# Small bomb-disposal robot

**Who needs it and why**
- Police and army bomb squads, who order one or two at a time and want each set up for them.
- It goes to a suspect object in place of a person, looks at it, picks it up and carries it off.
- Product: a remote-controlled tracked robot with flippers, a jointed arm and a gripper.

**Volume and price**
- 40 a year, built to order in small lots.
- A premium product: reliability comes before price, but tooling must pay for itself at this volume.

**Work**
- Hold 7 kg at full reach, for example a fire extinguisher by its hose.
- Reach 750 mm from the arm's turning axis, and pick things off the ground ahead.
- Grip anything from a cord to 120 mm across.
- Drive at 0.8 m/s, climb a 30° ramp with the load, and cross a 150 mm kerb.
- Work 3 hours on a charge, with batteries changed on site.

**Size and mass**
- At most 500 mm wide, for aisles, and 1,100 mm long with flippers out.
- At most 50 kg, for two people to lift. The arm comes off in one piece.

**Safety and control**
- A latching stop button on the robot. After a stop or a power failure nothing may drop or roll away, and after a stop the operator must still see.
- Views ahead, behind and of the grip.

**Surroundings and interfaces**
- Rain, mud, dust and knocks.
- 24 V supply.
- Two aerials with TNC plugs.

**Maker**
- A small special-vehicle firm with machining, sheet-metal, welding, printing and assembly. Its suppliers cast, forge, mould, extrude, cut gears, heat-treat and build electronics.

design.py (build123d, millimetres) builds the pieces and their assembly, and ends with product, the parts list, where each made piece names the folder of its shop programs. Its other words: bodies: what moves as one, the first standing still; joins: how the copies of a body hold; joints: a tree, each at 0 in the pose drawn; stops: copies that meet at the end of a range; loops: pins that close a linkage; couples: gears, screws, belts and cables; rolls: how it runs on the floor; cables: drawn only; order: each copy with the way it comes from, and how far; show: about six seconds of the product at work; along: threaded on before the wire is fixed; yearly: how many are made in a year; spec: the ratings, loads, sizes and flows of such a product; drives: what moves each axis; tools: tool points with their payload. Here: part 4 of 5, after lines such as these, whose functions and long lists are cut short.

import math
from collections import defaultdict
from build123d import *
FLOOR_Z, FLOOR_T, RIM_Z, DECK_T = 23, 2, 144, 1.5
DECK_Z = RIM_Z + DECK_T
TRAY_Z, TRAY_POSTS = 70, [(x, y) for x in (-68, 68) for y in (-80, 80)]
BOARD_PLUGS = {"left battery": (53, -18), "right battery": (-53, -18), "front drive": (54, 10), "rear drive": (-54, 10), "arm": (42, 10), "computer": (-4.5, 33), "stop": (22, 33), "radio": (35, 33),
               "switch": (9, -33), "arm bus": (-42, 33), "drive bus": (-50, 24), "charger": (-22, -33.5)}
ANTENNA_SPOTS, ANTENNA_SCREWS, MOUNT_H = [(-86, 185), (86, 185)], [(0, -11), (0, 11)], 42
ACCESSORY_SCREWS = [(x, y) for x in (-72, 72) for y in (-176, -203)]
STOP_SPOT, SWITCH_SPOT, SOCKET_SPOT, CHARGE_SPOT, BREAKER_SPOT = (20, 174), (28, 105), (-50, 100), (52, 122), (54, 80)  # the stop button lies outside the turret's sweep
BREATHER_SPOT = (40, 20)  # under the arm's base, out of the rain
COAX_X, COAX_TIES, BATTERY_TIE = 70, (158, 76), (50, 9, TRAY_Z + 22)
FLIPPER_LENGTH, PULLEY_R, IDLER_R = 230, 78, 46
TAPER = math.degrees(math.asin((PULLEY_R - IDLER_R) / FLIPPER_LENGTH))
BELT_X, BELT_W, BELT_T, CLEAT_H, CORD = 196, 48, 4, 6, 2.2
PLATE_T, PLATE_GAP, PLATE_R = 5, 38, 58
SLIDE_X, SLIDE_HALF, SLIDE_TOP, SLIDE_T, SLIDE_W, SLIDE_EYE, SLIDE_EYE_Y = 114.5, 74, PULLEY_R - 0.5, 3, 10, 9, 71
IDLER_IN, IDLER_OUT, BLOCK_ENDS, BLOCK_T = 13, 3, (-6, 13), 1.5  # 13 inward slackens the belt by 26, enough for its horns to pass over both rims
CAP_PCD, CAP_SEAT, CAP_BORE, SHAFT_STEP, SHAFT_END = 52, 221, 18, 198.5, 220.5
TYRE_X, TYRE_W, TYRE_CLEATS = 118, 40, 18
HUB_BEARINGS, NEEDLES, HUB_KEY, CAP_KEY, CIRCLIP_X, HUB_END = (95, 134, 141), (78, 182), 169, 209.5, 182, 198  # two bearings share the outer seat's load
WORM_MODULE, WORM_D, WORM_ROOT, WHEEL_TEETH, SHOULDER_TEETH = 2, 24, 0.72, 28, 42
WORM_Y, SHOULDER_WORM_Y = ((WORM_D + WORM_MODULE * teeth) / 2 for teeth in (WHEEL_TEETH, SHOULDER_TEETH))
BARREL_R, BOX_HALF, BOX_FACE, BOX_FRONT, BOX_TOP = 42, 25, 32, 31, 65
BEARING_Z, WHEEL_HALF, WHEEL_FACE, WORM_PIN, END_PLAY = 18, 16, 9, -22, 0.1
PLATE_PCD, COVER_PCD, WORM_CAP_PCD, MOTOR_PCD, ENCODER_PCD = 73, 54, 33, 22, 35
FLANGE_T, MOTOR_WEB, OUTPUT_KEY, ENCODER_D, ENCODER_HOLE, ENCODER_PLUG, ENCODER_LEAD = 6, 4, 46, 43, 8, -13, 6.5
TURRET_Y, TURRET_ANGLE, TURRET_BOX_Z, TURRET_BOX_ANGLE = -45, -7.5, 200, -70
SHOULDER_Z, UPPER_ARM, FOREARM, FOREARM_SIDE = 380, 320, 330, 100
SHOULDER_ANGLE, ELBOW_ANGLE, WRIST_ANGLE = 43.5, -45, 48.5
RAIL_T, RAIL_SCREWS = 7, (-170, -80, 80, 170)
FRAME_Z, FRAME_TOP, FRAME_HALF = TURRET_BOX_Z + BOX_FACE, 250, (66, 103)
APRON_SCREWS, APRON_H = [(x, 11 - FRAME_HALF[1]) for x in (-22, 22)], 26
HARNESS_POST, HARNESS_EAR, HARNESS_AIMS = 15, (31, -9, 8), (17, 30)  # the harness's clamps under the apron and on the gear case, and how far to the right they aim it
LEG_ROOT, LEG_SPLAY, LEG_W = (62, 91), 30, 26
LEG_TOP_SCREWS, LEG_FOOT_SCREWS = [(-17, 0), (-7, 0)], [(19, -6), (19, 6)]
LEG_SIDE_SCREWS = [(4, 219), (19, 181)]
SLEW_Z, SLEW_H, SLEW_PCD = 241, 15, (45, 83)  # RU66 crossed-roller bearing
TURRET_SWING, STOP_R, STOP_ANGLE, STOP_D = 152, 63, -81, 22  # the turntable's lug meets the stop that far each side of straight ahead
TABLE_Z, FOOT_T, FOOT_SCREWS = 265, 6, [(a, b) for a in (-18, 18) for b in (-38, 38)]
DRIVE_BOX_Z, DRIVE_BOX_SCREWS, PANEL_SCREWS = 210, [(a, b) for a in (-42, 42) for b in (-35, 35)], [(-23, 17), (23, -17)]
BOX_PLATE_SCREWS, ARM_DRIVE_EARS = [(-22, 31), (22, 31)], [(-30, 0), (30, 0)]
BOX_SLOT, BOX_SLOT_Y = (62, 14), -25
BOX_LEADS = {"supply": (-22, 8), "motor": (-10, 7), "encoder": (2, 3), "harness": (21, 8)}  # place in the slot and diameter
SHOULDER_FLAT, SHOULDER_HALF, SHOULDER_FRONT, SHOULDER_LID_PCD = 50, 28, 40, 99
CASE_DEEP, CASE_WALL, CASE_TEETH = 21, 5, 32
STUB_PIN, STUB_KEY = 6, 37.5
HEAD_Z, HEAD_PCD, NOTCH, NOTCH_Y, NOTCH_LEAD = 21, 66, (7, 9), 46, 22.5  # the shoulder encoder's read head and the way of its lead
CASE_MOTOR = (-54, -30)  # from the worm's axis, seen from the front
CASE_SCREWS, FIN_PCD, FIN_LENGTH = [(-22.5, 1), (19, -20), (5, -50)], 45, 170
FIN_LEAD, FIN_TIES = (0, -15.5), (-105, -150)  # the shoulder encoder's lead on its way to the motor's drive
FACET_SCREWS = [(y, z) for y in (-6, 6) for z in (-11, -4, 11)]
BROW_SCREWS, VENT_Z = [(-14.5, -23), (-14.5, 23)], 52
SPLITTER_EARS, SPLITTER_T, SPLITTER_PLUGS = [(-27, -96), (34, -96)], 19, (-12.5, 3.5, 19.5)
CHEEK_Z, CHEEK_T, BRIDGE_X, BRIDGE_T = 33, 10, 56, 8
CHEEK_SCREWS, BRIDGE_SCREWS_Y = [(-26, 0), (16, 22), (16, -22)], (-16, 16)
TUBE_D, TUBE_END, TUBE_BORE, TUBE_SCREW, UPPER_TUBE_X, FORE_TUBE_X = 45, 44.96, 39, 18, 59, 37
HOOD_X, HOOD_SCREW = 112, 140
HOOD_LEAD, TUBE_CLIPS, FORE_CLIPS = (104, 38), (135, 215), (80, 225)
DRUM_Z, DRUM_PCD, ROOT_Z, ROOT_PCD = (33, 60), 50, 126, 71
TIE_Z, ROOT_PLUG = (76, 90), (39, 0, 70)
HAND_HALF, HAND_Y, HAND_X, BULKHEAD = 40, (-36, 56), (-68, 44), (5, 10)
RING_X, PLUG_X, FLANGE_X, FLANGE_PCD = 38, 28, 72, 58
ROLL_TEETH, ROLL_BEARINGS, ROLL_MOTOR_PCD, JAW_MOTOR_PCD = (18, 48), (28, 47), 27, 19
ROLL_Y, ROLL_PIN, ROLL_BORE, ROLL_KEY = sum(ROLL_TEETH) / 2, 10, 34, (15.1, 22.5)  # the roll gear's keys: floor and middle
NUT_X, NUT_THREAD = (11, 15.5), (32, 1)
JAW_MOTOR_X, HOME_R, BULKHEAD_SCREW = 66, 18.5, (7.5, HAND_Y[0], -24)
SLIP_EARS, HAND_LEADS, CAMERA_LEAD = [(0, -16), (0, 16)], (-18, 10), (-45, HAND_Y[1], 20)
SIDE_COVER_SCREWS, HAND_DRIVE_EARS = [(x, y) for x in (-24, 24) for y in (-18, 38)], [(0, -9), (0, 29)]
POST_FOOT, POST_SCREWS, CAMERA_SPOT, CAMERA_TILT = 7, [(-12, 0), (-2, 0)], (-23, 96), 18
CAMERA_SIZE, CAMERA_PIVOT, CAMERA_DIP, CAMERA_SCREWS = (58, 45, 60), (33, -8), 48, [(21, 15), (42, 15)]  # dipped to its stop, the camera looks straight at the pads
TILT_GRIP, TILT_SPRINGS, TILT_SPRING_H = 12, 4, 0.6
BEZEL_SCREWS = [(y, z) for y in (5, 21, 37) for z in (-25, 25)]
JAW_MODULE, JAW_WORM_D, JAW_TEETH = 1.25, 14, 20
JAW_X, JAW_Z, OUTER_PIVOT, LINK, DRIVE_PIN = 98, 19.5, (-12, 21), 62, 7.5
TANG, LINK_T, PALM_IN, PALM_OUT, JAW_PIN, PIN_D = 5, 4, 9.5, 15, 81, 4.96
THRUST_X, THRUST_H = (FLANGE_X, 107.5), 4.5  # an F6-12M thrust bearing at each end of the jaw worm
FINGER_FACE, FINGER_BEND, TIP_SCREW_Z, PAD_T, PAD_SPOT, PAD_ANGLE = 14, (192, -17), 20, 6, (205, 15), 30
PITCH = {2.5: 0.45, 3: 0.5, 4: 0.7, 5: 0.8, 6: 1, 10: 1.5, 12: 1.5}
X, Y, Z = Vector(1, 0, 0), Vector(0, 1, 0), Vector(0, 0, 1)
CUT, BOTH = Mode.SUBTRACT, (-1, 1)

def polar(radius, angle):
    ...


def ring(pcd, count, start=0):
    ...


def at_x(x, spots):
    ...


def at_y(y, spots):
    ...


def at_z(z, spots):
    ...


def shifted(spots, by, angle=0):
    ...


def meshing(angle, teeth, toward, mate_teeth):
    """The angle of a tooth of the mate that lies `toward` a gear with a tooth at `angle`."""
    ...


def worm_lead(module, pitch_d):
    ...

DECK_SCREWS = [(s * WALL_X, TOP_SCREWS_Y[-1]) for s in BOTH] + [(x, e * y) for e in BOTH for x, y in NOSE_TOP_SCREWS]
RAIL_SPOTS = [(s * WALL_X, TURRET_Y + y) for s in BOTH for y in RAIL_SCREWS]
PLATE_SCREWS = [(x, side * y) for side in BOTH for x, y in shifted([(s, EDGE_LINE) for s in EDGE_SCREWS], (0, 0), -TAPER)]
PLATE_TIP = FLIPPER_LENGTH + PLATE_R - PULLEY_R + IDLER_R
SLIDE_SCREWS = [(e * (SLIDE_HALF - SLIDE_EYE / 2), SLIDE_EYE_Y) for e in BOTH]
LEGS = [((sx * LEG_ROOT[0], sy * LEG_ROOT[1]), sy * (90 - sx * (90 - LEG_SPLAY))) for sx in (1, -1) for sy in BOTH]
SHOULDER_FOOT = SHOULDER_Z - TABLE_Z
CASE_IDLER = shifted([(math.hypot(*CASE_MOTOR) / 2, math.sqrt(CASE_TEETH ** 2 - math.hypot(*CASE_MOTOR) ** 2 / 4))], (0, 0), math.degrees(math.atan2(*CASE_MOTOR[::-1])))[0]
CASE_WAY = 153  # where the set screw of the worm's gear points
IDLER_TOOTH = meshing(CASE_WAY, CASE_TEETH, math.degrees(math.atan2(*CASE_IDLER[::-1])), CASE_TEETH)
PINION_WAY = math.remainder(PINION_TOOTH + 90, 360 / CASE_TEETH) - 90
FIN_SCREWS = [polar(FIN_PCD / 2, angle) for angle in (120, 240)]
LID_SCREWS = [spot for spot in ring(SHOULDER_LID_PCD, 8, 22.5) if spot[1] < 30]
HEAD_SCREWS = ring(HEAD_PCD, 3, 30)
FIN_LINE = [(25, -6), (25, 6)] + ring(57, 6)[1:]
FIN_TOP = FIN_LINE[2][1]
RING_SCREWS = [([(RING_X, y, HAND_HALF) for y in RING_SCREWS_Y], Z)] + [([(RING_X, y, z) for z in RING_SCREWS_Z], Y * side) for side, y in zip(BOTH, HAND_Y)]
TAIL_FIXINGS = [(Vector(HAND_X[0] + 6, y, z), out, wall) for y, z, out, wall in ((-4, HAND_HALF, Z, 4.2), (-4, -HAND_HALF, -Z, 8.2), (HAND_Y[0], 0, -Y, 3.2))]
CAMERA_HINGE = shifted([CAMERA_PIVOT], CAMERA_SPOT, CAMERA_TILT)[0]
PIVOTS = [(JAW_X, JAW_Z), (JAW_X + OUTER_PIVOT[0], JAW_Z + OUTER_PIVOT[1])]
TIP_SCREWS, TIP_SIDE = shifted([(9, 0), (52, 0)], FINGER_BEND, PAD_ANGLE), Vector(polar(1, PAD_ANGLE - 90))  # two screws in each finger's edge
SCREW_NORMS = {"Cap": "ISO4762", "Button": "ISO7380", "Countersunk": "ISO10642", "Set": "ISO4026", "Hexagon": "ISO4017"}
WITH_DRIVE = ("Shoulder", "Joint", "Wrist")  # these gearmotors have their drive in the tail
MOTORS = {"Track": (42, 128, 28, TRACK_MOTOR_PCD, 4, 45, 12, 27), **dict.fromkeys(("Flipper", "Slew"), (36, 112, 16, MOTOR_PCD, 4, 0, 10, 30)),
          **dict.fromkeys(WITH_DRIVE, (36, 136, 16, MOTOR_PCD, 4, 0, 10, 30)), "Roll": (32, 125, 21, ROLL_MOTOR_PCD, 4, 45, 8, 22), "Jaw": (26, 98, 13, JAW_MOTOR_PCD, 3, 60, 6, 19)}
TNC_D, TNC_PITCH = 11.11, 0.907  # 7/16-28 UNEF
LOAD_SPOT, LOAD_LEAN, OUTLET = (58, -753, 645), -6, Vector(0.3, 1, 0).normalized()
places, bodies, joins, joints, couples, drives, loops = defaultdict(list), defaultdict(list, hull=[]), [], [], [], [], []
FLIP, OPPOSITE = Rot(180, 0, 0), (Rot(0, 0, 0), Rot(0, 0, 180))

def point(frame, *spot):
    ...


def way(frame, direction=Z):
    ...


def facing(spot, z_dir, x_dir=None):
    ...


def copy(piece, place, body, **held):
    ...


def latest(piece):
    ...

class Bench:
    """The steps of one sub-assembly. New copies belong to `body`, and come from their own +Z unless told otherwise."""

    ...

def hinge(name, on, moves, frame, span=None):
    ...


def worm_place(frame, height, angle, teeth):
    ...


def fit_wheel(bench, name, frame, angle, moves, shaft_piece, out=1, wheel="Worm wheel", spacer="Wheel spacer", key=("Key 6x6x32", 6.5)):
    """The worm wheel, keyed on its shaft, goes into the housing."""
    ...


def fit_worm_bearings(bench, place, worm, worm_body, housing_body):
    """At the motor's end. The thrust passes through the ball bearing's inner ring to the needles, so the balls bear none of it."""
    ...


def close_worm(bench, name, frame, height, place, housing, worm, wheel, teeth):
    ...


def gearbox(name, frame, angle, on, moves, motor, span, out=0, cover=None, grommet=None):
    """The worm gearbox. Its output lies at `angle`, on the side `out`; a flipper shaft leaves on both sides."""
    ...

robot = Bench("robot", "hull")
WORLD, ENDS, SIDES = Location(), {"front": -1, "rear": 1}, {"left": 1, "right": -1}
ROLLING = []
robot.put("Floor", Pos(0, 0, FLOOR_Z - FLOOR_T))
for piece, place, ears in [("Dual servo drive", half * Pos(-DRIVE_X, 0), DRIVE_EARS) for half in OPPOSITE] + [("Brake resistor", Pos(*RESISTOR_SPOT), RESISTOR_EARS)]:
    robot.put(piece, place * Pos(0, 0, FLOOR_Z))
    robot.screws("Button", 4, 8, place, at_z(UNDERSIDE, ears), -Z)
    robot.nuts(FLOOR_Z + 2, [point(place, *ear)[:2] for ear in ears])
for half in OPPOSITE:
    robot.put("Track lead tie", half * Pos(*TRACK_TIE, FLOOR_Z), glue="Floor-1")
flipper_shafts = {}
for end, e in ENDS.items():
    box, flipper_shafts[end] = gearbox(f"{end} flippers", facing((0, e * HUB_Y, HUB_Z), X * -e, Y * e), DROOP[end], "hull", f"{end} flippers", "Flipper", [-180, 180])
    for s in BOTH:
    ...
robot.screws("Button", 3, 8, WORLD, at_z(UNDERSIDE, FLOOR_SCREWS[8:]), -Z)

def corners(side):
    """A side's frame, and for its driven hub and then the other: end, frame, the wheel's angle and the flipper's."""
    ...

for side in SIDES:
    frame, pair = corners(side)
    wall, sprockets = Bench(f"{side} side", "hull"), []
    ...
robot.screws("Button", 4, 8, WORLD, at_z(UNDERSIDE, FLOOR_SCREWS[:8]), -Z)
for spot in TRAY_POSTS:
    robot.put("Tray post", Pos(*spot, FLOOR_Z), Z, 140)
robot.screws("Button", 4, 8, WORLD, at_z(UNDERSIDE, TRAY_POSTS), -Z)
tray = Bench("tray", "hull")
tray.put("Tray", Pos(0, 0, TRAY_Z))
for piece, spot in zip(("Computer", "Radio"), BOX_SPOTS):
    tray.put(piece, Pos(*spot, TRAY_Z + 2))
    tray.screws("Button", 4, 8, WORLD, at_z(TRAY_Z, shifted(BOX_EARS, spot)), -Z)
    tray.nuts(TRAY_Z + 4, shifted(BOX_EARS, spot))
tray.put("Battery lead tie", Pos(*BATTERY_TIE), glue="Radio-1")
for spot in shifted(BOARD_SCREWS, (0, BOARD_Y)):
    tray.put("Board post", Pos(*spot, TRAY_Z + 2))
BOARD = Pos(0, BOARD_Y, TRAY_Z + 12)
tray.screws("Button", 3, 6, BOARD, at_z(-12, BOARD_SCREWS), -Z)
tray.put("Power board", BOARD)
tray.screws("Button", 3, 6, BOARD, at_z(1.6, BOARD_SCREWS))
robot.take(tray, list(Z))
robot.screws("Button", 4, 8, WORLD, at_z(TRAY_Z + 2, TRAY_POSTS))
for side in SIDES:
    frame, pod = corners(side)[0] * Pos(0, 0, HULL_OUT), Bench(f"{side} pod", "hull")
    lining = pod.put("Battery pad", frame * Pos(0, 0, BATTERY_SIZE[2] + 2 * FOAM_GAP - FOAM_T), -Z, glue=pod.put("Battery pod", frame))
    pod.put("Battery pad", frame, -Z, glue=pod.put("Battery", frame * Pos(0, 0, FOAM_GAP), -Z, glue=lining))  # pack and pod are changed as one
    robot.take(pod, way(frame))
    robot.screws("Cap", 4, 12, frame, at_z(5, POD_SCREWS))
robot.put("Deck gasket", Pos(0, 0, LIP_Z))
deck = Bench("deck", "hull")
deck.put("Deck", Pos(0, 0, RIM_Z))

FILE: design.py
for spot in ANTENNA_SPOTS:
    deck.put("Antenna mount", Pos(*spot, DECK_Z))
    deck.put("Antenna jack", Pos(*spot, DECK_Z + MOUNT_H))
    for y in COAX_TIES:
        deck.put("Coax tie", Pos(math.copysign(COAX_X, spot[0]), y, RIM_Z) * FLIP, glue="Deck-1")
    deck.screws("Button", 4, 10, WORLD, at_z(RIM_Z, shifted(ANTENNA_SCREWS, spot)), -Z)
for piece, spot in (("Stop button", STOP_SPOT), ("Main switch", SWITCH_SPOT), ("Arm socket", SOCKET_SPOT), ("Charge socket", CHARGE_SPOT)):
    deck.put(piece, Pos(*spot, DECK_Z))
    deck.put("Panel nut", Pos(*spot, RIM_Z - 4), -Z)
deck.put("Breaker", Pos(*BREAKER_SPOT, RIM_Z), -Z)
deck.put("Breaker boot", Pos(*BREAKER_SPOT, DECK_Z))
deck.put("Breather", Pos(*BREATHER_SPOT, DECK_Z))
deck.put("Gland nut", Pos(*BREATHER_SPOT, RIM_Z - 3), -Z)
deck.screws("Button", 4, 6, WORLD, at_z(DECK_Z, ACCESSORY_SCREWS))
deck.nuts(RIM_Z - 3.2, ACCESSORY_SCREWS, -Z)
robot.take(deck, list(Z))
robot.screws("Button", 4, 8, WORLD, at_z(DECK_Z, DECK_SCREWS))


def tensioned_plate(name, piece, place, body):
    bench = Bench(name, body)
    bench.put(piece, place)
    bench.put("Tension block", place * Pos(FLIPPER_LENGTH, 0))
    bench.screws("Hexagon", 3, 20, place, [(PLATE_TIP, 0, PLATE_T / 2)], X)
    return bench


# Wheels and flippers
for side in SIDES:
    for end, axle, angle, reach in corners(side)[1]:
        body, arm, idle = f"{side} {end} wheel", f"{end} flippers", f"{side} {end} idler"
        turned, flipper, outward = axle * Rot(0, 0, angle), axle * Rot(0, 0, reach), way(axle)
        middle, half = flipper * Pos(0, 0, BELT_X), PLATE_GAP / 2
        tip, runs = middle * Pos(FLIPPER_LENGTH, 0), [face * Rot(0, 0, -TAPER) for face in (middle, middle * FLIP)]
        hub = next(name for name in bodies[body] if name.startswith("Hub-"))
        robot.put("Key 8x5x25", turned * Pos(14.5, 0, HUB_KEY), X, 20, body, press=hub)
        rim = Bench(f"{side} {end} wheel", body)
        wheel = rim.put("Wheel", turned)
        ROLLING.append([body, rim.put("Tyre", axle * Pos(0, 0, TYRE_X + TYRE_W / 2), glue=wheel)])
        robot.take(rim, outward)
        inside = middle * FLIP * Pos(0, 0, half)
        inner = tensioned_plate(f"{side} {end} flipper frame", "Inner plate", inside, arm)
        inner.put("Plate bush", inside, -Z, press=latest("Inner plate"))
        for run, letter in zip(runs, "AB"):
            slide = Bench(f"{side} {end} slide {letter}", arm)
            slide.put("Slide carrier", run)
            for turn in (0, 180):
                rail = run * Pos(SLIDE_X, 0) * Rot(0, turn, 0) * Pos(0, 0, half - SLIDE_W)
                slide.put("Slide rail", rail)
                slide.screws("Countersunk", 3, 16, rail, at_z(SLIDE_W, SLIDE_SCREWS))
            inner.take(slide, outward, 60)
        inner.screws("Button", 4, 16, inside, at_z(PLATE_T, PLATE_SCREWS))
        small = Bench(idle, idle)
        idler = small.put("Idler", tip)
        pin = small.put("Idler axle", tip, body=arm)
        for face in (tip, tip * FLIP):
            small.bearing("6800", face * Pos(0, 0, half - 6), Z, idler, arm, pin)
            small.put("Shim 10x14x1", face * Pos(0, 0, half - 1), body=arm)
        inner.take(small, outward, 60)
        inner.screws("Button", 5, 16, inside, [(FLIPPER_LENGTH, 0, PLATE_T + BLOCK_T)])
        robot.take(inner, outward, 80)
        pulley = robot.put("Pulley", turned, Z, 80, body)
        robot.put("Circlip", turned * Pos(0, 0, CIRCLIP_X + 0.05), body=body, snap=hub)
        belt = copy("Belt", middle, arm, overmould=copy("Belt cord", middle, arm))
        for name in (latest("Belt cord"), belt):
            robot.steps.append({"put": [name], "in_place": "wound"})  # endless: it slips on from the side while the idler stands at the inner end of its way
        for turn in OPPOSITE:
            key = copy("Key 6x6x20", flipper * turn * Pos(5.5, 0, CAP_KEY), arm, press=flipper_shafts[end])
            robot.steps.append({"put": [key], "path": [way(flipper * turn, X * 8), way(flipper, Z * 40)]})
        robot.take(tensioned_plate(f"{side} {end} outer plate", "Outer plate", middle * Pos(0, 0, half), arm), outward, 60)
        robot.screws("Button", 4, 16, middle, at_z(half + PLATE_T, PLATE_SCREWS), body=arm)
        robot.screws("Button", 5, 16, tip, [(0, 0, half + PLATE_T + BLOCK_T)], body=arm)
        robot.put("Hub cap", flipper, body=arm)
        robot.screws("Button", 4, 10, middle, at_z(half + PLATE_T + 4, ring(CAP_PCD, 6, 30)), body=arm)
        robot.put("Cap washer", flipper * Pos(0, 0, CAP_SEAT), body=arm)
        robot.screws("Button", 6, 12, flipper, [(0, 0, CAP_SEAT + 2.5)], body=arm)
        hinge(idle, arm, idle, tip)
        couples.append({"follows": idle, "drive": body, "between": [idler, pulley], "belt": belt})

# The arm's frames: in each pitch frame X runs along the link, Y up, Z toward the robot's right
BASE = Pos(0, TURRET_Y, 0)
TURRET = BASE * Rot(0, 0, TURRET_ANGLE)
SHOULDER = TURRET * facing((0, 0, SHOULDER_Z), -X, -Y)
UPPER = SHOULDER * Rot(0, 0, SHOULDER_ANGLE)
ELBOW = UPPER * Pos(UPPER_ARM, -WORM_Y)
FORE = ELBOW * Rot(0, 0, ELBOW_ANGLE)
WRIST = FORE * Pos(FOREARM, -WORM_Y, -FOREARM_SIDE)
HAND = WRIST * Pos(0, 0, FOREARM_SIDE) * Rot(0, 0, WRIST_ANGLE)
TOOL = HAND * facing((0, 0, 0), X, Y)

# Base and turret
TURRET_BOX, DRIVE_BOX = BASE * Pos(0, 0, TURRET_BOX_Z) * Rot(0, 0, TURRET_BOX_ANGLE), BASE * facing((-FRAME_HALF[0], 0, DRIVE_BOX_Z), -X, -Y)
TURRET_RANGE = [side * TURRET_SWING - TURRET_ANGLE for side in BOTH]
base, shaft = gearbox("turret", TURRET_BOX, TURRET_ANGLE - 90 - TURRET_BOX_ANGLE, "hull", "turret", "Slew", TURRET_RANGE, 1, "Encoder cap", "Grommet 3.1x4.5x8")
CAN = TURRET_BOX * facing((-BARREL_R - FLANGE_T, WORM_Y, 0), -X, Y)
base.put("Grommet 7.2x12x2", CAN * Pos(0, 0, 123), press=base.clamp_tube("Motor can", CAN, Z))
base.put("Base frame", BASE)
base.screws("Countersunk", 3, 12, BASE, at_z(SLEW_Z - 2, ring(COVER_PCD, 8, 22.5 + TURRET_BOX_ANGLE)))
base.put("Turret stop", BASE * Pos(*polar(STOP_R, STOP_ANGLE), FRAME_TOP))
base.screws("Cap", 5, 12, BASE, [(*polar(STOP_R, STOP_ANGLE), FRAME_Z + 10)], -Z)
base.put("Apron", BASE, -Z)
base.screws("Cap", 4, 20, BASE, at_z(FRAME_TOP - 6, APRON_SCREWS))
LOWER_CLAMP = BASE * Pos(*APRON_SCREWS[0], FRAME_Z - APRON_H - HARNESS_POST) * Rot(0, 0, 180 - HARNESS_AIMS[0]) * FLIP
base.put("Harness post", LOWER_CLAMP * Pos(0, 0, -HARNESS_POST))
base.put("Harness clamp", LOWER_CLAMP)
base.screws("Cap", 4, 8, LOWER_CLAMP, [(0, 0, 1.5)])
for root, angle in LEGS:
    place, leg = BASE * Pos(*root) * Rot(0, 0, angle), Bench(f"leg at {angle}", "hull")
    leg.put("Leg", place)
    for s in BOTH:
        leg.screws("Button", 3, 5, place, at_y(s * LEG_W / 2, LEG_SIDE_SCREWS), Y * s)
    base.take(leg, way(place, X), 70)
    base.screws("Cap", 4, 20, BASE, at_z(FRAME_TOP - 6, shifted(LEG_TOP_SCREWS, root, angle)))

for angle in (0, 180):
    place = BASE * Pos(0, 0, DECK_Z) * Rot(0, 0, angle)
    base.put("Rail", place, -Z)
    base.screws("Countersunk", 4, 16, place, at_z(0, [spot for leg in LEGS[:2] for spot in shifted(LEG_FOOT_SCREWS, *leg)]), -Z)
base.put("Cable seal", DRIVE_BOX * Pos(0, BOX_SLOT_Y), glue=base.put("Box plate", DRIVE_BOX))
base.screws("Countersunk", 4, 12, DRIVE_BOX, at_z(4, BOX_PLATE_SCREWS))
base.put("Turret servo drive", DRIVE_BOX * Pos(0, 0, 4))
base.screws("Button", 4, 6, DRIVE_BOX, at_z(6, ARM_DRIVE_EARS))
cover, seat = Bench("drive box", "hull"), DRIVE_BOX * Pos(0, 0, 4)
cover.inserts(3, cover.put("Drive box", seat), seat, at_z(52, PANEL_SCREWS))
cover.screws("Button", 3, 5, seat, at_z(52, PANEL_SCREWS))
base.take(cover, way(seat), 60)
base.screws("Cap", 4, 50, DRIVE_BOX, at_z(50, DRIVE_BOX_SCREWS))
table = TURRET * Rot(0, 0, -90)
base.step([copy("Slew bearing outer ring", BASE * Pos(0, 0, SLEW_Z), "hull"), copy("Slew bearing inner ring", table * Pos(0, 0, SLEW_Z), "turret")], list(Z))
base.screws("Cap", 4, 16, BASE, at_z(SLEW_Z + SLEW_H - 4.4, ring(SLEW_PCD[1], 8, 22.5)))
base.put("Turntable", table, body="turret")
base.screws("Countersunk", 4, 16, table, at_z(TABLE_Z, ring(SLEW_PCD[0], 8, 22.5)), body="turret")
robot.take(base, list(Z), 560)
robot.screws("Cap", 4, 16, WORLD, at_z(DECK_Z + RAIL_T, RAIL_SPOTS))
robot.put("Arm plug", Pos(*SOCKET_SPOT, DECK_Z), Z, 15)  # with it and the rails' eight screws, the arm comes off whole

# Shoulder
frame, angle = SHOULDER * Rot(0, 0, 180), SHOULDER_ANGLE - 180
shoulder = Bench("shoulder", "turret")
housing = shoulder.put("Shoulder housing", frame)
shaft, wheel = fit_wheel(shoulder, "shoulder", frame, angle, "upper arm", "Shoulder shaft", 1, "Shoulder wheel", "Shoulder spacer", ("Key 8x7x32", 8.5))
for side, face in (("right", frame), ("left", frame * Rot(0, 180, 0))):
    lid = Bench(f"{side} shoulder lid", "turret")
    plate = lid.put("Shoulder lid", face)
    lid.bearing("6805", face * Pos(0, 0, BEARING_Z), -Z, plate, "upper arm", shaft)
    lid.put("Seal 28x35x4", face * Pos(0, 0, BOX_FACE - 4.5), press=plate)
    if side == "left":
        head = face * Pos(0, 0, HEAD_Z) * Rot(0, 180, 0)
        lid.put("Shoulder read head", head)
        lid.screws("Cap", 2.5, 5, head, at_z(1.6, HEAD_SCREWS))
        shoulder.put("Shoulder encoder ring", face * Pos(0, 0, WHEEL_HALF - 2), body="upper arm", glue=wheel)
        shoulder.put("Lead seal", frame * facing((0, NOTCH_Y, NOTCH[1] - SHOULDER_HALF), Y, X), Y, 20, press=housing)
    shoulder.take(lid, way(face), 60)
    shoulder.screws("Countersunk", 3, 10, face, at_z(BOX_FACE, LID_SCREWS))
    shoulder.put("Cheek sleeve", face * Pos(0, 0, BEARING_Z + 7), body="upper arm", glue=shaft)
place = worm_place(frame, SHOULDER_WORM_Y, angle, SHOULDER_TEETH)
spindle = Bench("shoulder worm", "shoulder worm")
worm = spindle.put("Worm", place)
fit_worm_bearings(spindle, place, worm, "shoulder worm", "turret")
stub = place * Pos(0, 0, WORM_PIN + STUB_PIN) * FLIP * Rot(0, 0, -90)
spindle.put("Key 3x3x10", stub * Pos(3.2, 0, STUB_KEY), X, 15, press=spindle.put("Stub shaft", stub))
spindle.cross_pin(4, 18, place, WORM_PIN, worm, "shoulder worm")
shoulder.take(spindle, way(place, -Z), 90, lead=worm_lead(WORM_MODULE, WORM_D), at=point(place, 0, 0, 0))
hinge("shoulder", "turret", "upper arm", SHOULDER, [-4 - SHOULDER_ANGLE, 206 - SHOULDER_ANGLE])
close_worm(shoulder, "shoulder", frame, SHOULDER_WORM_Y, place, housing, worm, wheel, SHOULDER_TEETH)
port = frame * facing((-SHOULDER_FLAT, 0, 0), -X, Y)
shoulder.put("Port cover", port)
shoulder.screws("Button", 3, 6, port, at_z(2, FACET_SCREWS))
shoulder.screws("Button", 3, 5, frame, at_x(-SHOULDER_FLAT, BROW_SCREWS), -X)
robot.take(shoulder, list(Z), 420)
robot.screws("Countersunk", 5, 14, frame, at_y(SHOULDER_FOOT - FOOT_T, FOOT_SCREWS), -Y, "turret")
robot.body = "turret"
CASE = frame * facing((-SHOULDER_FRONT, SHOULDER_WORM_Y, 0), -X, -Z)
FINS = CASE * Pos(*CASE_MOTOR)
gear_places = [CASE * Pos(*spot, CASE_DEEP - 6.5) * Rot(0, 0, a) * FLIP for spot, a in (((0, 0), CASE_WAY), (CASE_IDLER, IDLER_TOOTH), (CASE_MOTOR, PINION_WAY))]
unit = Bench("shoulder motor", "turret")
case = unit.put("Gear case", CASE)
unit.put("Idler pin", CASE * Pos(*CASE_IDLER), press=case)
UPPER_CLAMP = CASE * facing(HARNESS_EAR, Y, -X) * Rot(0, 0, -HARNESS_AIMS[1])
unit.put("Harness clamp", UPPER_CLAMP)
unit.screws("Cap", 4, 8, UPPER_CLAMP, [(0, 0, 1.5)])
motor = unit.motor("Shoulder", FINS, PINION_WAY, "shoulder pinion")
unit.screws("Button", 3, 10, FINS, at_z(CASE_WALL, ring(MOTOR_PCD, 4)))
pinion = unit.put("Case gear", gear_places[2], -Z, body="shoulder pinion")
unit.screws("Set", 2.5, 3, gear_places[2], [(9.2, 0, -3)], X, "shoulder pinion")
unit.screws("Set", 4, 4, gear_places[2], [(26.5, 0, -3)], X)
robot.take(unit, way(CASE), 200)
gear = robot.put("Case gear", gear_places[0], -Z, body="shoulder worm")
robot.screws("Set", 2.5, 3, gear_places[0], [(9.2, 0, -3)], X, "shoulder worm")
robot.screws("Set", 4, 4, gear_places[0], [(25.5, 0, -3)], X)
idler = robot.put("Idler gear", gear_places[1], -Z, body="shoulder idler")
robot.put("Case lid", CASE * Pos(0, 0, CASE_DEEP))
robot.screws("Button", 4, 30, CASE, at_z(CASE_DEEP + 3, CASE_SCREWS))
robot.put("Crank cap", FINS * Pos(0, 0, CASE_DEEP + 3))
robot.screws("Cap", 3, 6, FINS, at_z(CASE_DEEP + 6, ring(28, 4, 45)))
sleeve_bench = Bench("finned cover", "turret")
sleeve_bench.put("Vent cover", FINS * facing((7, FIN_TOP, VENT_Z - FIN_LENGTH), Y, X), glue=sleeve_bench.put("Finned cover", FINS * Pos(0, 0, -FIN_LENGTH)))
end_plate = Bench("fin end plate", "turret")
plate = end_plate.put("Fin end plate", FINS * Pos(0, 0, -FIN_LENGTH - 2))
end_plate.gland(FINS * Pos(0, 0, -FIN_LENGTH), 2)
end_plate.put("Grommet 3.2x8x2", FINS * Pos(*FIN_LEAD, -FIN_LENGTH - 2) * FLIP, press=plate)
sleeve_bench.take(end_plate, way(FINS, -Z), 50)
sleeve_bench.screws("Button", 3, 8, FINS, at_z(-FIN_LENGTH - 2, FIN_SCREWS), -Z)
robot.take(sleeve_bench, way(FINS, -Z), 125)
robot.screws("Cap", 3, 30, FINS, at_z(CASE_DEEP + 3, FIN_SCREWS))
for z in FIN_TIES:
    robot.put("Encoder lead tie", FINS * facing((FIN_LINE[0][0], 0, z), X, Y), Z, 20, glue="Finned cover-1")
SPLITTER = SHOULDER * Pos(0, 0, -SHOULDER_HALF) * FLIP
robot.put("Harness splitter", SPLITTER)
robot.screws("Button", 3, 8, SHOULDER, at_z(-SHOULDER_HALF - 2, SPLITTER_EARS), -Z)
hinge("shoulder idler", "turret", "shoulder idler", gear_places[1])
hinge("shoulder pinion", "turret", "shoulder pinion", gear_places[2])
couples.append({"follows": "shoulder idler", "drive": "shoulder worm", "ratio": -1, "between": [idler, gear]})
couples.append({"follows": "shoulder pinion", "drive": "shoulder idler", "ratio": -1, "between": [pinion, idler]})
drives.append({"joint": "shoulder", "by": motor, "rated": 137, "peak": 160, "speed": 15, "brake": True})  # 92 N m holds the stretched arm and its load

# Upper arm and elbow
robot.body = "upper arm"
for side, face in (("right", UPPER), ("left", UPPER * FLIP)):
    robot.put("Key 8x7x20", face * Pos(8.5, 0, CHEEK_Z + CHEEK_T), X, 12, press=shaft)
    cheek = Bench(f"{side} cheek", "upper arm")
    cheek.put("Cheek", face * Pos(0, 0, CHEEK_Z))
    cover, seat = Bench(f"{side} cheek cover", "upper arm"), face * Pos(0, 0, CHEEK_Z + CHEEK_T)
    cover.inserts(3, cover.put("Cheek cover", seat), seat, at_z(0, CHEEK_SCREWS), -Z)
    cheek.take(cover, way(face), 40)
    cheek.screws("Cap", 3, 10, face, at_z(CHEEK_Z + 6, CHEEK_SCREWS), -Z)
    robot.take(cheek, way(face), 100)
bridge = UPPER * facing((BRIDGE_X, 0, 0), X, Y)
robot.put("Bridge", bridge)
robot.screws("Button", 5, 16, bridge, [(x, s * (CHEEK_Z + CHEEK_T / 2), BRIDGE_T) for x in BRIDGE_SCREWS_Y for s in BOTH])
upper, elbow_shaft = gearbox("elbow", ELBOW, ELBOW_ANGLE, "upper arm", "forearm", "Joint", [-170 - ELBOW_ANGLE, 100 - ELBOW_ANGLE], -1, "Encoder cap", "Blanking plug")
tube = UPPER * facing((0, 0, 0), X, Y)
joins.append([upper.clamp_tube("Upper tube", tube * Pos(0, 0, UPPER_TUBE_X), -Z), "Bridge-1", "glue"])
upper.put("Grommet 5.2x8x3.5", UPPER * Pos(*HOOD_LEAD, -15) * FLIP, press=upper.put("Cable hood", UPPER, Y))
upper.screws("Button", 3, 10, UPPER, [(HOOD_SCREW, 29, 0)], Y)
for x in TUBE_CLIPS:
    upper.put("Cable clip", UPPER * facing((x, 0, -TUBE_D / 2), -Z, -Y))
    upper.screws("Button", 3, 5, UPPER, [(x, 0, -TUBE_D / 2 - 1.5)], -Z)
robot.take(upper, way(tube), 100)
robot.tube_screws(tube, UPPER_TUBE_X + TUBE_SCREW)

# Forearm and wrist
fore, wrist_shaft = gearbox("wrist", WRIST, WRIST_ANGLE, "forearm", "hand", "Wrist", [-100 - WRIST_ANGLE, 100 - WRIST_ANGLE], 1, "Cable cap", "Grommet 5.2x8x2")
tube, ROOT = FORE * facing((0, 0, -FOREARM_SIDE), X, Y), FORE * FLIP
fore.put("Forearm root", ROOT, -X, glue=fore.clamp_tube("Forearm tube", tube * Pos(0, 0, FORE_TUBE_X), -Z))
fore.screws("Button", 4, 6, ROOT, [ROOT_PLUG], X)
fore.tube_screws(tube, FORE_TUBE_X + TUBE_SCREW)
fore.put("Drum", ROOT, -Z, clamp=elbow_shaft)
fore.screws("Cap", 4, 12, ROOT, at_z(DRUM_Z[1] - 4, ring(DRUM_PCD, 6, 30)), -Z)
lid = Bench("root cover", "forearm")
lid.put("Root cover", ROOT * Pos(0, 0, ROOT_Z))
lid.gland(ROOT * Pos(0, 0, ROOT_Z) * FLIP, 2)
fore.take(lid, way(ROOT), 50)
fore.screws("Button", 3, 8, ROOT, at_z(ROOT_Z + 2, ring(ROOT_PCD, 3, 60)))
for z in TIE_Z:
    fore.put("Cable clip", ROOT * facing((0, -39, z), -Y, X))
    fore.screws("Button", 3, 5, ROOT, [(0, -40.5, z)], -Y)
for x in FORE_CLIPS:
    fore.put("Lead clip", FORE * facing((x, TUBE_D / 2, -FOREARM_SIDE), Y, Z))
    fore.screws("Button", 3, 5, FORE, [(x, TUBE_D / 2 + 1.5, -FOREARM_SIDE)], Y)
robot.take(fore, way(ROOT), 100)
robot.clamp_drum(ROOT, "forearm")

# Hand
hand = Bench("hand", "hand")
housing = hand.put("Wrist housing", HAND)
hand.put("Grommet 7.6x9x5", HAND * Pos(0, 0, 2.5 - HAND_HALF) * FLIP, press=housing)
hand.steps.append({"put": [copy("Grommet 12.8x14x4", HAND * Pos(*HAND_LEADS, HAND_HALF - 4) * FLIP, "hand", press=housing)], "path": [way(HAND, Z * -10), way(HAND, X * -80)]})
hand.put("Grommet 3.2x5.5x5", HAND * facing(CAMERA_LEAD, Y), press=housing)
hand.put("Home switch", TOOL * Pos(0, HOME_R, BULKHEAD[1]) * FLIP, Z, 90)
hand.screws("Button", 3, 5, HAND, [BULKHEAD_SCREW], -Y)
seat, spin = TOOL * Pos(ROLL_Y, 0, BULKHEAD[0]), meshing(0, ROLL_TEETH[1], 0, ROLL_TEETH[0])
unit = Bench("roll motor", "hand")
motor = unit.motor("Roll", seat, spin, "roll pinion")
place = seat * Pos(0, 0, ROLL_PIN + 3.5) * Rot(0, 0, spin)
pinion = unit.put("Roll pinion", place, body="roll pinion")
unit.cross_pin(3, 14, place, -3.5, pinion, "roll pinion")
hand.take(unit, way(TOOL, -Z))
hand.screws("Button", 3, 10, seat, at_z(BULKHEAD[1] - BULKHEAD[0], ring(ROLL_MOTOR_PCD, 4, 45)))
head = Bench("roll head", "hand")
housing = head.put("Roll housing", HAND)
head.bearing("6807", TOOL * Pos(0, 0, ROLL_BEARINGS[0]), -Z, None, "gripper", "Spindle-1")
head.put("Spindle spacer", TOOL * Pos(0, 0, ROLL_BEARINGS[0] + 7), body="gripper")
head.bearing("6807", TOOL * Pos(0, 0, ROLL_BEARINGS[1]), Z, None, "gripper", "Spindle-1")
head.put("Seal 40x47x4", TOOL * Pos(0, 0, 58), press=housing)
head.body = "gripper"
head.put("Spindle", TOOL)
for half in OPPOSITE:
    head.put("Key 5x3x10", TOOL * half * Pos(ROLL_KEY[0], 0, ROLL_KEY[1]), X, 15, press="Spindle-1")
gear = head.put("Roll gear", TOOL * Pos(0, 0, PLUG_X - 9), -Z)
head.put("Home magnet", TOOL * Pos(0, HOME_R, NUT_X[0]), -Z, glue=head.put("Spindle nut", TOOL * Pos(0, 0, NUT_X[0]), -Z))
jaw_motor = head.motor("Jaw", TOOL * Pos(0, 0, JAW_MOTOR_X), 0, "jaw worm")
head.screws("Button", 3, 12, TOOL, at_z(FLANGE_X, ring(JAW_MOTOR_PCD, 3, 60)))
head.put("Thrust bearing", TOOL * Pos(0, 0, THRUST_X[0]))
worm = head.put("Jaw worm", TOOL * Pos(0, 0, JAW_X), body="jaw worm")
head.cross_pin(2.5, 10, TOOL, JAW_PIN, worm, "jaw worm")
head.put("Thrust bearing", TOOL * Pos(0, 0, THRUST_X[1]))
hand.take(head, way(TOOL))
for (spots, out), length in zip(RING_SCREWS, (10, 8, 10)):
    hand.screws("Button", 4, length, HAND, spots, out)
tail = Bench("tail", "hand")
cover, seat = tail.put("Motor cover", HAND), TOOL * Pos(0, 0, HAND_X[0] + 12)
tail.inserts(3, cover, seat, at_z(0, SLIP_EARS))
for spot, out, wall in TAIL_FIXINGS:
    tail.inserts(4, cover, HAND, [spot - out * wall], out)
tail.step([copy("Slip ring", seat, "hand"), copy("Slip ring rotor", seat, "gripper", press=jaw_motor[0])], way(TOOL))  # the rotor plugs into the motor
tail.screws("Button", 3, 8, seat, at_z(2.5, SLIP_EARS))
hand.take(tail, way(TOOL, -Z))
for spot, out, wall in TAIL_FIXINGS:
    hand.screws("Button", 4, 16 if wall > 8 else 10, HAND, [spot], out)
hand.put("Hand servo drive", HAND * Pos(0, 0, HAND_HALF))
hand.screws("Button", 3, 6, HAND, at_z(HAND_HALF + 2, HAND_DRIVE_EARS))
hand.put("Side cover", HAND * Pos(0, 0, HAND_HALF))
hand.screws("Cap", 3, 20, HAND, at_z(HAND_HALF + 16, SIDE_COVER_SCREWS))
hand.put("Camera post", HAND, Y)
hand.screws("Button", 4, 12, HAND, at_y(HAND_Y[1] + POST_FOOT, POST_SCREWS), Y)
CAMERA = HAND * Pos(*CAMERA_SPOT) * Rot(0, 0, CAMERA_TILT)
eye, face = Bench("hand camera", "camera"), CAMERA * facing((CAMERA_SIZE[0] - 2, 0, 0), X, Y)
housing = eye.put("Camera housing", CAMERA)
eye.inserts(3, housing, face, at_z(0, BEZEL_SCREWS))
eye.put("Grommet 3.2x5.5x3", CAMERA * facing((0, 12, 0), -X), press=housing)
eye.put("Hand camera", CAMERA, X, 90)
for s in BOTH:
    eye.screws("Button", 3, 12, CAMERA, at_z(s * (CAMERA_SIZE[2] / 2 - 1), CAMERA_SCREWS), Z * s)
eye.put("Window", face * Pos(23, 0, -2), glue="Camera bezel-1")
eye.put("Camera bezel", face)
eye.screws("Button", 3, 8, face, at_z(2, BEZEL_SCREWS))
hand.take(eye, way(HAND), 110)
washer = hand.put("Washer M6", CAMERA * Pos(*CAMERA_PIVOT, 14))
hand.disc_springs("Tilt spring", CAMERA * Pos(*CAMERA_PIVOT, 15.6), TILT_SPRINGS, TILT_SPRING_H, 60)  # squeezed by 1 in all, their 280 N hold 0.5 N m, ten times what the camera's weight asks
hand.put("Tilt pivot", CAMERA * Pos(*CAMERA_PIVOT, 6))
hinge("camera tilt", "hand", "camera", HAND * Pos(*CAMERA_HINGE, 10), [-CAMERA_DIP, 0])
joints[-1]["holds_by"] = [washer, housing]
drum = HAND * Pos(0, 0, -FOREARM_SIDE)
hand.put("Drum", drum, -Z, clamp=wrist_shaft)
hand.screws("Cap", 4, 12, drum, at_z(DRUM_Z[1] - 4, ring(DRUM_PCD, 6, 30)), -Z)
robot.take(hand, way(HAND), 100)
robot.clamp_drum(drum, "hand")
hinge("gripper roll", "hand", "gripper", TOOL * Pos(0, 0, RING_X))
hinge("roll pinion", "hand", "roll pinion", place)
couples.append({"follows": "roll pinion", "drive": "gripper roll", "ratio": -ROLL_TEETH[1] / ROLL_TEETH[0], "between": [pinion, gear]})
drives.append({"joint": "gripper roll", "by": motor, "rated": 10, "peak": 16, "speed": 59, "brake": True})

# Gripper: each finger stands on a parallelogram whose inner links are pinned to a worm wheel
robot.body = "gripper"
palm = Bench("palm", "gripper")
palm.put("Palm", HAND)
palm.put("Worm bush", TOOL * Pos(0, 0, JAW_X + 15), press="Palm-1")
robot.take(palm, way(TOOL), 70)
robot.screws("Cap", 4, 12, TOOL, at_z(FLANGE_X + 6, ring(FLANGE_PCD, 4, 45)))
jaw_wheels = []
for side, s in (("right", 1), ("left", -1)):
    inner, outer = (HAND * facing((x, 0, s * z), Y, X) for x, z in PIVOTS)
    crank = Bench(f"{side} crank", f"{side} crank")
    jaw_wheels.append(crank.put("Jaw wheel", inner * Rot(0, 0, -90 - 90 / JAW_TEETH)))
    dowel = crank.put("Dowel 3x18", inner * Pos(DRIVE_PIN, 0, -9), press=jaw_wheels[-1])
    for face in (inner, inner * FLIP):
        crank.put("Inner link", face * Pos(0, 0, TANG + 0.2), press=dowel)
    robot.take(crank, way(HAND, Z * s), 60)
    robot.put("Outer link", outer, Y * -s, body=f"{side} rocker")
    finger = Bench(f"{side} finger", f"{side} finger")
    blade = finger.put(f"{side.capitalize()} finger", HAND)
    finger.put("Jaw pad", HAND * Pos(*PAD_SPOT, s * FINGER_FACE) * Rot(0, 0, PAD_ANGLE) * Rot(90 + 90 * s, 0, 0), glue=blade)
    finger.screws("Button", 3, 4, HAND, at_z(s * TIP_SCREW_Z, TIP_SCREWS), TIP_SIDE)
    robot.take(finger, way(TOOL), 60)
    for pivot in (inner, outer):
        for piece, x, half, body in (("Palm pin", 0, PALM_OUT, "gripper"), ("Finger pin", LINK, TANG + 0.2 + LINK_T, f"{side} finger")):
            pin = robot.put(piece, pivot * Pos(x, 0, -half) * FLIP, Z, 36, body)
            robot.put("E-clip", pivot * Pos(x, 0, half + 0.12), X, 10, body, snap=pin)
    swing = Rot(90 + 90 * s, 0, 0)
    hinge("jaws" if s > 0 else "left crank", "gripper", f"{side} crank", inner * swing, [-7.3, 90])
    hinge(f"{side} finger", f"{side} crank", f"{side} finger", inner * Pos(LINK, 0) * swing)
    hinge(f"{side} rocker", "gripper", f"{side} rocker", outer * swing)
    loops.append({"between": [f"{side} finger", f"{side} rocker"], "at": point(outer, LINK, 0, 0), "axis": way(outer)})
hinge("jaw worm", "gripper", "jaw worm", TOOL * Pos(0, 0, JAW_X))
couples.append({"follows": "jaw worm", "drive": "jaws", "ratio": -JAW_TEETH, "between": [worm, jaw_wheels[0]]})
couples.append({"follows": "left crank", "drive": "jaw worm", "ratio": -1 / JAW_TEETH, "between": [jaw_wheels[1], worm]})
drives.append({"joint": "jaws", "by": jaw_motor, "rated": 21, "peak": 21, "speed": 11.8})  # the current is limited to 170 N at each finger; the worm holds the grip

for spot in ANTENNA_SPOTS:
    robot.put("Antenna", Pos(*spot, DECK_Z + MOUNT_H + 2), Z, 20, "hull")

LOAD = TURRET * Pos(*LOAD_SPOT) * Rot(0, LOAD_LEAN, 0)
robot.step([copy(piece, LOAD, "left finger") for piece in ("Extinguisher", "Extinguisher valve")], list(X), 200)
robot.steps.append({"put": [copy("Extinguisher hose", LOAD, "left finger")], "in_place": "threaded"})
robot.step([copy("Extinguisher nozzle", LOAD, "left finger")], list(-Z), 200)

# ---- What each piece is made of, or sold as
BLACK, BRIGHT, NYLON = "black anodised", "stainless steel", "#1b1b1d plastic"
MADE = {
    ("aluminium 6061-T6", BLACK): "Floor, Deck, Side plate, Cross member, Motor bracket, Camera plate, Hub carrier, Slipper plate, Gear housing, Bearing plate, Clutch lid, Encoder cap, Cable cap, "
                                  "Worm cap, Upper tube, Forearm tube, Motor can, Rail, Leg, Base frame, Apron, Shoulder housing, Shoulder lid, Gear case, Crank cap, "
                                  "Turret stop, Wrist housing, Roll housing, Camera post, Palm, Outer link, Right finger, Left finger",
    ("aluminium 7075-T6", BLACK): "Hub, Wheel, Pulley, Clutch collar, Spindle nut, Outer plate, Inner plate, Tension block, Tube socket, Turntable, Cheek, Bridge, Drum, Forearm root",
    ("aluminium 7075-T6", "aluminium"): "Spindle, Spindle spacer, Idler axle, Hub cap",
    ("aluminium 6063-T6", BLACK): "Nose, Finned cover",
    ("aluminium 5052-H32", BLACK): "Tray, Box plate, Port cover, Case lid, Fin end plate, Root cover, Camera bezel",
    ("stainless steel 303", BRIGHT): "Seal runner, Clutch sleeve, Cheek sleeve, Cap washer, Wheel spacer, Shoulder spacer, Finger pin",
    ("stainless steel 420", BRIGHT): "Palm pin",
    ("stainless steel 304", BRIGHT): "Sprocket",
    ("alloy steel 42CrMo4", "blackened steel"): "Hub gear, Track pinion, Joint shaft, Shoulder shaft, Case gear, Idler gear, Stub shaft, Roll gear, Roll pinion, Pressure ring, Inner link",
    ("alloy steel 42CrMo4", "steel"): "Flipper shaft, Worm, Jaw worm, Clutch cone, Clutch flange",
    ("phosphor bronze", "bronze"): "Idler pin",
    ("acetal (POM)", NYLON): "Antenna mount, Slide carrier, Idler, Plate bush, Chain slipper, Chain guide",
    ("acetal (POM)", "white plastic"): "Slide rail",
    ("PA12", NYLON): "Lamp well, Battery pod, Drive box, Cheek cover, Vent cover, Cable hood, Motor cover, Side cover, Camera housing",
    ("rubber NR", "black rubber"): "Belt, Tyre, Jaw pad",
    ("rubber EPDM", "black rubber"): "Cable seal, Lead seal",
    ("foam", "black rubber"): "Deck gasket, Battery pad",
    ("FR4", "green plastic"): "Power board, Encoder board",
}
pieces = {name: {"folder": name.lower().replace(" ", "_"), "material": material, "finish": finish} for (material, finish), names in MADE.items() for name in names.split(", ")}


def thread(d, start, end, pitch=None, male=False):
    return {"male": male, "d": d, "pitch": pitch or PITCH[d], "from": list(start), "to": list(end)}


def buy(sold_as, finish, material, parts, **threads):
    """`parts` gives each piece of the unit with its grams; the first has the threads."""
    for k, (name, grams) in enumerate(parts.items()):
        pieces[name] = {"bought": sold_as, "finish": finish, "material": material, "grams": grams, **(threads if k == 0 else {})}


pieces["Spindle"]["threads"] = [thread(NUT_THREAD[0], (0, 0, NUT_X[0]), (0, 0, NUT_X[1] - 0.5), NUT_THREAD[1], True)]
pieces["Spindle nut"]["threads"] = [thread(NUT_THREAD[0], (0, 0, 0), (0, 0, NUT_X[1] - NUT_X[0]), NUT_THREAD[1])]
for name in places:
    words = name.split()
    if words[1:2] == ["screw"]:
        pieces[name] = {"bought": f"{SCREW_NORMS[words[0]]} {words[2]}", "finish": BRIGHT}
    elif words[0] == "Insert":
        pieces[name] = {"bought": f"INSERT {words[1]}"}
    elif words[0] == "Grommet":
        pieces[name] = {"bought": f"rubber cable grommet {words[1]}", "finish": "black rubber", "material": "rubber EPDM"}
    elif words[0] == "Key":
        buy(f"parallel key DIN 6885 {words[1]}", "steel", "steel C45", {name: round(math.prod(map(int, words[1].split("x"))) * 0.0074, 1)})
    elif words[0] == "Dowel":
        pieces[name] = {"bought": f"ISO2338 {words[1]}"}
    elif words[0] == "Shim":
        pieces[name] = {"bought": f"shim washer {words[1]}", "finish": "steel", "material": "spring steel"}
    elif words[0] == "Seal" and words[1] != "runner":
        buy(f"shaft seal NBR {words[1]}", "black rubber", "rubber NBR", {name: 4})
for code, sold_as, grams in (("6800", "BEARING 6800", 6), ("6804", "BEARING 6804", 18), ("6805", "BEARING 6805", 21), ("6807", "ball bearing 6807-2RS 35x47x7", 30),
                             ("6904", "ball bearing 6904-2RS 20x37x9", 36), ("6002", "BEARING 6002", 30)):
    buy(sold_as, "steel", "bearing steel 100Cr6", {f"Bearing {code} outer ring": grams * 2 / 3, f"Bearing {code} inner ring": grams / 3})
for kind, rating, grams in (("Track", "250 W 11000 rpm, 53:1", 860), ("Flipper", "120 W 7200 rpm, 66:1", 520), ("Slew", "90 W 5400 rpm, 35:1", 520), ("Shoulder", "120 W 7200 rpm, 66:1", 555),
                            ("Joint", "90 W 5400 rpm, 51:1", 555), ("Wrist", "90 W 5400 rpm, 35:1", 555), ("Roll", "30 W 4200 rpm, 159:1", 350), ("Jaw", "25 W 9100 rpm, 231:1", 190)):
    d, _, _, pcd, count, first, shaft, length = MOTORS[kind]
    spindle = round(shaft ** 2 * (length + 14) * 0.006)
    buy(f"brushless geared motor {d} mm 24 V {rating}, with encoder" + " and brake" * (kind != "Jaw") + ", 8 A CAN drive with STO built in" * (kind in WITH_DRIVE), "steel", "steel",
        {f"{kind} motor": grams - spindle, f"{kind} motor shaft": spindle}, threads=[thread(3, (*spot, 0), (*spot, -8)) for spot in ring(pcd, count, first)])
for name, module, teeth, bore, grams in (("Worm wheel", WORM_MODULE, WHEEL_TEETH, "bore 20 with keyway", 258), ("Flipper wheel", WORM_MODULE, WHEEL_TEETH, "taper bored", 193),
                                         ("Shoulder wheel", WORM_MODULE, SHOULDER_TEETH, "bore 25 with keyway", 498), ("Jaw wheel", JAW_MODULE, JAW_TEETH, "bore 5 with pin hole", 39)):
    buy(f"throated worm wheel CuAl10Fe5Ni5, module {module}, {teeth} teeth, right hand, {bore}", "bronze", "aluminium bronze", {name: grams})
buy("sealed crossed roller bearing RU66UU 35x95x15", "blackened steel", "bearing steel 100Cr6", {"Slew bearing inner ring": 250, "Slew bearing outer ring": 370},
    threads=[thread(4, (*spot, SLEW_H), (*spot, 0)) for spot in ring(SLEW_PCD[0], 8, 22.5)])
buy("needle roller bearing HK2012 20x26x12", "steel", "bearing steel 100Cr6", {"Needle bearing": 14})
buy("plain bronze bush 6x8x8", "bronze", "sintered bronze", {"Worm bush": 1})
buy("thrust ball bearing F6-12M 6x12x4.5", "steel", "bearing steel 100Cr6", {"Thrust bearing": 2})
buy("needle roller bearing HK1210 12x16x10", "steel", "bearing steel 100Cr6", {"Needle bearing 1210": 4.6})
buy("needle thrust bearing AXK1226 with washers LS1226 and AS1226, 12x26x5.75", "steel", "bearing steel 100Cr6", {"Thrust bearing 1226": 15})
buy("needle thrust bearing AXK1528 with two washers LS1528, 15x28x7.5", "steel", "bearing steel 100Cr6", {"Thrust bearing 1528": 22})
buy("disc spring 40x20.4x2.5, 3.45 high when free", "blackened steel", "spring steel", {"Disc spring": 18})
buy("wide washer DIN 9021 3.2x9x0.8", BRIGHT, "stainless steel 304", {"Wide washer M3": 0.3})
buy("disc spring DIN 2093 B12.5, 12.5x6.2x0.5, 0.85 high when free", "blackened steel", "spring steel", {"Tilt spring": 0.4})
buy("shoulder screw ISO 7379 6x12, thread M5", BRIGHT, "stainless steel 303", {"Tilt pivot": 6.5}, threads=[thread(5, (0, 0, 0), (0, 0, -9.5), male=True)])
buy("circlip DIN 471 20x1.2", "blackened steel", "spring steel", {"Clutch circlip": 1.3}, flexible=True)
buy("dog point set screw ISO 4028 M6x10", "blackened steel", "steel", {"Dog point screw": 1.4}, threads=[thread(6, (0, 0, 0), (0, 0, -7), male=True)])
buy("endless band of dipped aramid cord 868x45x1", NYLON, "fabric", {"Belt cord": 47})
buy("roller chain 05B, 130 links", "blackened steel", "steel", {"Chain": 190})
buy("circlip DIN 471 35x1.5", "blackened steel", "spring steel", {"Circlip": 4}, flexible=True)
buy("lithium battery pack 25.2 V 10 Ah, with socket, 30 A fuse, protection board and thermistor", "#2a4f9e plastic", "ABS", {"Battery": 1150})
buy("sealed blind-mate panel plug 16 mm with floating contacts, 2 ways, 24 V 40 A", NYLON, "PA6", {"Battery plug": 12}, threads=[thread(16, (0, 0, 0), (0, 0, -8), 1, True)])
buy("sealed keyed charging socket 16 mm with cap, 2 ways, 30 V 10 A", NYLON, "PA6", {"Charge socket": 9}, threads=[thread(16, (0, 0, 0), (0, 0, -12), 1, True)])
buy("push-to-reset circuit breaker 32 V DC 20 A", NYLON, "PA6", {"Breaker": 14}, threads=[thread(12, (0, 0, 0), (0, 0, 8), 1, True)])
buy("sealing boot with nut M12x1", NYLON, "PA6", {"Breaker boot": 2}, threads=[thread(12, (0, 0, 0), (0, 0, 9), 1)])
buy("brake resistor 3.3 ohm 50 W", "aluminium", "aluminium", {"Brake resistor": 32})
buy("dual brushless servo drive 24 V 2 x 25 A with brake outputs, brake chopper and STO, CAN", "aluminium", "aluminium", {"Dual servo drive": 140})
buy("brushless servo drive 24 V 8 A with brake output, STO and 30 A feed-through, CAN", "aluminium", "aluminium", {"Turret servo drive": 60})
buy("two-axis brushless servo drive 24 V 2 x 3 A with brake output and STO, CAN", "green plastic", "FR4", {"Hand servo drive": 25})
buy("embedded computer with inertial sensor, two CAN ports and video encoder, 5 V 5 W", "aluminium", "aluminium", {"Computer": 130})
buy("control and video radio 12 V 10 W", "aluminium", "aluminium", {"Radio": 150})
buy("sealed bus splitter, 5 keyed sockets, 24 V 30 A, each branch fused", NYLON, "PA6", {"Harness splitter": 38})
buy("gooseneck whip antenna 470 mm, 50 ohm dipole, TNC plug", NYLON, "PVC", {"Antenna": 110}, threads=[thread(TNC_D, (0, 0, 0), (0, 0, 10.5), TNC_PITCH)])
buy("sealed TNC bulkhead jack with RG316 pigtail and SMA plug", "blackened steel", "brass", {"Antenna jack": 14},
    threads=[thread(12, (0, 0, 0), (0, 0, -10), 1, True), thread(TNC_D, (0, 0, 2), (0, 0, 10), TNC_PITCH, True)])

buy("board camera 12 V 1 W with M12 lens", NYLON, "ABS", {"Drive camera": 12}, threads=[thread(12, (0, 0, 0), (0, 0, 2), 0.5, True)])
buy("zoom block camera 12 V 2 W", NYLON, "ABS", {"Hand camera": 80}, threads=[thread(3, (*spot, s * 20.9), (*spot, s * 14.9)) for s in BOTH for spot in CAMERA_SCREWS])
buy("glass window 21.6x19.6x2", "clear", "glass", {"Window": 2})
buy("sealed LED lamp 12 V 0.5 W", "#f2eec8 plastic", "PC", {"Lamp": 3})
buy("latching emergency stop button 16 mm, two break contacts, 24 V 3 A", "#c0281e plastic", "PA6", {"Stop button": 25}, threads=[thread(16, (0, 0, 0), (0, 0, -12), 1, True)])
buy("sealed latching push switch 16 mm, 24 V 3 A", NYLON, "PA6", {"Main switch": 10}, threads=[thread(16, (0, 0, 0), (0, 0, -12), 1, True)])
buy("sealed keyed panel socket 16 mm, 2 power and 6 signal ways, 24 V 30 A", NYLON, "PA6", {"Arm socket": 8}, threads=[thread(16, (0, 0, a), (0, 0, b), 1, True) for a, b in ((0, -12), (2, 9))])
buy("sealed keyed cable plug 16 mm with cable grip, 2 power and 6 signal ways, 24 V 30 A", NYLON, "PA6", {"Arm plug": 12}, threads=[thread(16, (0, 0, 3), (0, 0, 9), 1)])
buy("panel nut M16x1", NYLON, "PA6", {"Panel nut": 1}, threads=[thread(16, (0, 0, 4), (0, 0, 0), 1)])
buy("cable gland M12x1.5 for 4 to 7 mm", NYLON, "PA6", {"Gland": 4}, threads=[thread(12, (0, 0, 0), (0, 0, -8), male=True)])
buy("membrane breather M12x1.5 with O-ring, IP68, 2 l/min at 7 kPa", NYLON, "PA6", {"Breather": 2}, threads=[thread(12, (0, 0, 0), (0, 0, -8), male=True)])
buy("gland lock nut M12x1.5", NYLON, "PA6", {"Gland nut": 1}, threads=[thread(12, (0, 0, 3), (0, 0, 0))])
buy("hexagon spacer M4x47", "aluminium", "aluminium", {"Tray post": 5}, threads=[thread(4, (0, 0, TRAY_Z - FLOOR_Z), (0, 0, 0))])
buy("hexagon spacer M3x10", "brass", "brass", {"Board post": 2}, threads=[thread(3, (0, 0, 10), (0, 0, 0))])
buy("rubber blanking plug for a 4.5 hole", "black rubber", "rubber EPDM", {"Blanking plug": 0.2})
buy("nylon P-clip 11 mm", NYLON, "PA6", {"Cable clip": 1})
buy("nylon P-clip 5 mm", NYLON, "PA6", {"Lead clip": 0.4})
buy("rubber-lined P-clip DIN 3016 8x9", "black rubber", "stainless steel 304", {"Harness clamp": 3})
buy("hexagon spacer M4x15, male and female", "blackened steel", "steel", {"Harness post": 4.5}, threads=[thread(4, (0, 0, 0), (0, 0, -6), male=True), thread(4, (0, 0, HARNESS_POST), (0, 0, 5))])
for name, length in (("Coax tie", 60), ("Encoder lead tie", 70), ("Battery lead tie", 80), ("Track lead tie", 100)):
    buy(f"cable tie 3x{length} with adhesive base", NYLON, "PA6", {name: 0.5})
buy("diametric ring magnet 19x9x4", "steel", "NdFeB", {"Magnet ring": 7})
pieces.update({name: {"bought": norm} for name, norm in (("Nut M4", "ISO4032 M4"), ("Lock nut M5", "ISO7040 M5"), ("Washer M5", "ISO7089 M5"), ("Washer M6", "ISO7089 M6"),
                                                          ("E-clip", "DIN6799 4"), ("Home magnet", "MAGNET 2x2"))})
buy("read head of an off-axis absolute magnetic encoder, 74 mm, 5 V", "green plastic", "FR4", {"Shoulder read head": 9})
buy("magnetic code ring 40x64x2", "steel", "steel", {"Shoulder encoder ring": 22})
buy("read head of an off-axis absolute magnetic encoder, 48 mm, 5 V", "green plastic", "FR4", {"Flipper read head": 4})
buy("magnetic code ring 20x29x4", "steel", "steel", {"Flipper encoder ring": 9})
buy("Hall switch M4x22, 5 V", "steel", "stainless steel 303", {"Home switch": 2}, threads=[thread(4, (0, 0, 0), (0, 0, 22), male=True)])
buy("capsule slip ring 22 mm, 12 ways 2 A", NYLON, "PA6", {"Slip ring": 20, "Slip ring rotor": 5})
for name, finish, material, grams in (("Extinguisher", "#0a8a4c paint", "steel", 6500), ("Extinguisher valve", "chrome", "brass", 350), ("Extinguisher hose", "black rubber", "rubber", 110),
                                     ("Extinguisher nozzle", "aluminium", "aluminium", 40)):
    buy("fire extinguisher, 7 kg gross", finish, material, {name: grams}, prop=True)


def on(body, frame, *spots):
    return [(body, Vector(point(frame, *spot))) for spot in spots]


def cable(d, *stretches):
    spots = [spot for stretch in stretches for spot in stretch]
    legs = [(b - a).normalized() for (_, a), (_, b) in zip(spots, spots[1:])]
    return {"d": d, "finish": "black rubber", "through": [[body, list(spot), list((a + b).normalized())] for (body, spot), a, b in zip(spots, legs[:1] + legs, legs + legs[-1:])]}


def from_board(plug, d, *spots):
    return cable(d, on("hull", BOARD, (*BOARD_PLUGS[plug], 1.6), (*BOARD_PLUGS[plug], 16)), on("hull", WORLD, *spots))


def from_drive_box(lead, *stretches):
    x, d = BOX_LEADS[lead]
    return cable(d, on("hull", DRIVE_BOX, (0.8 * x, -19, 28), *[(x, BOX_SLOT_Y, z) for z in (16, 2, -2)]), *stretches)
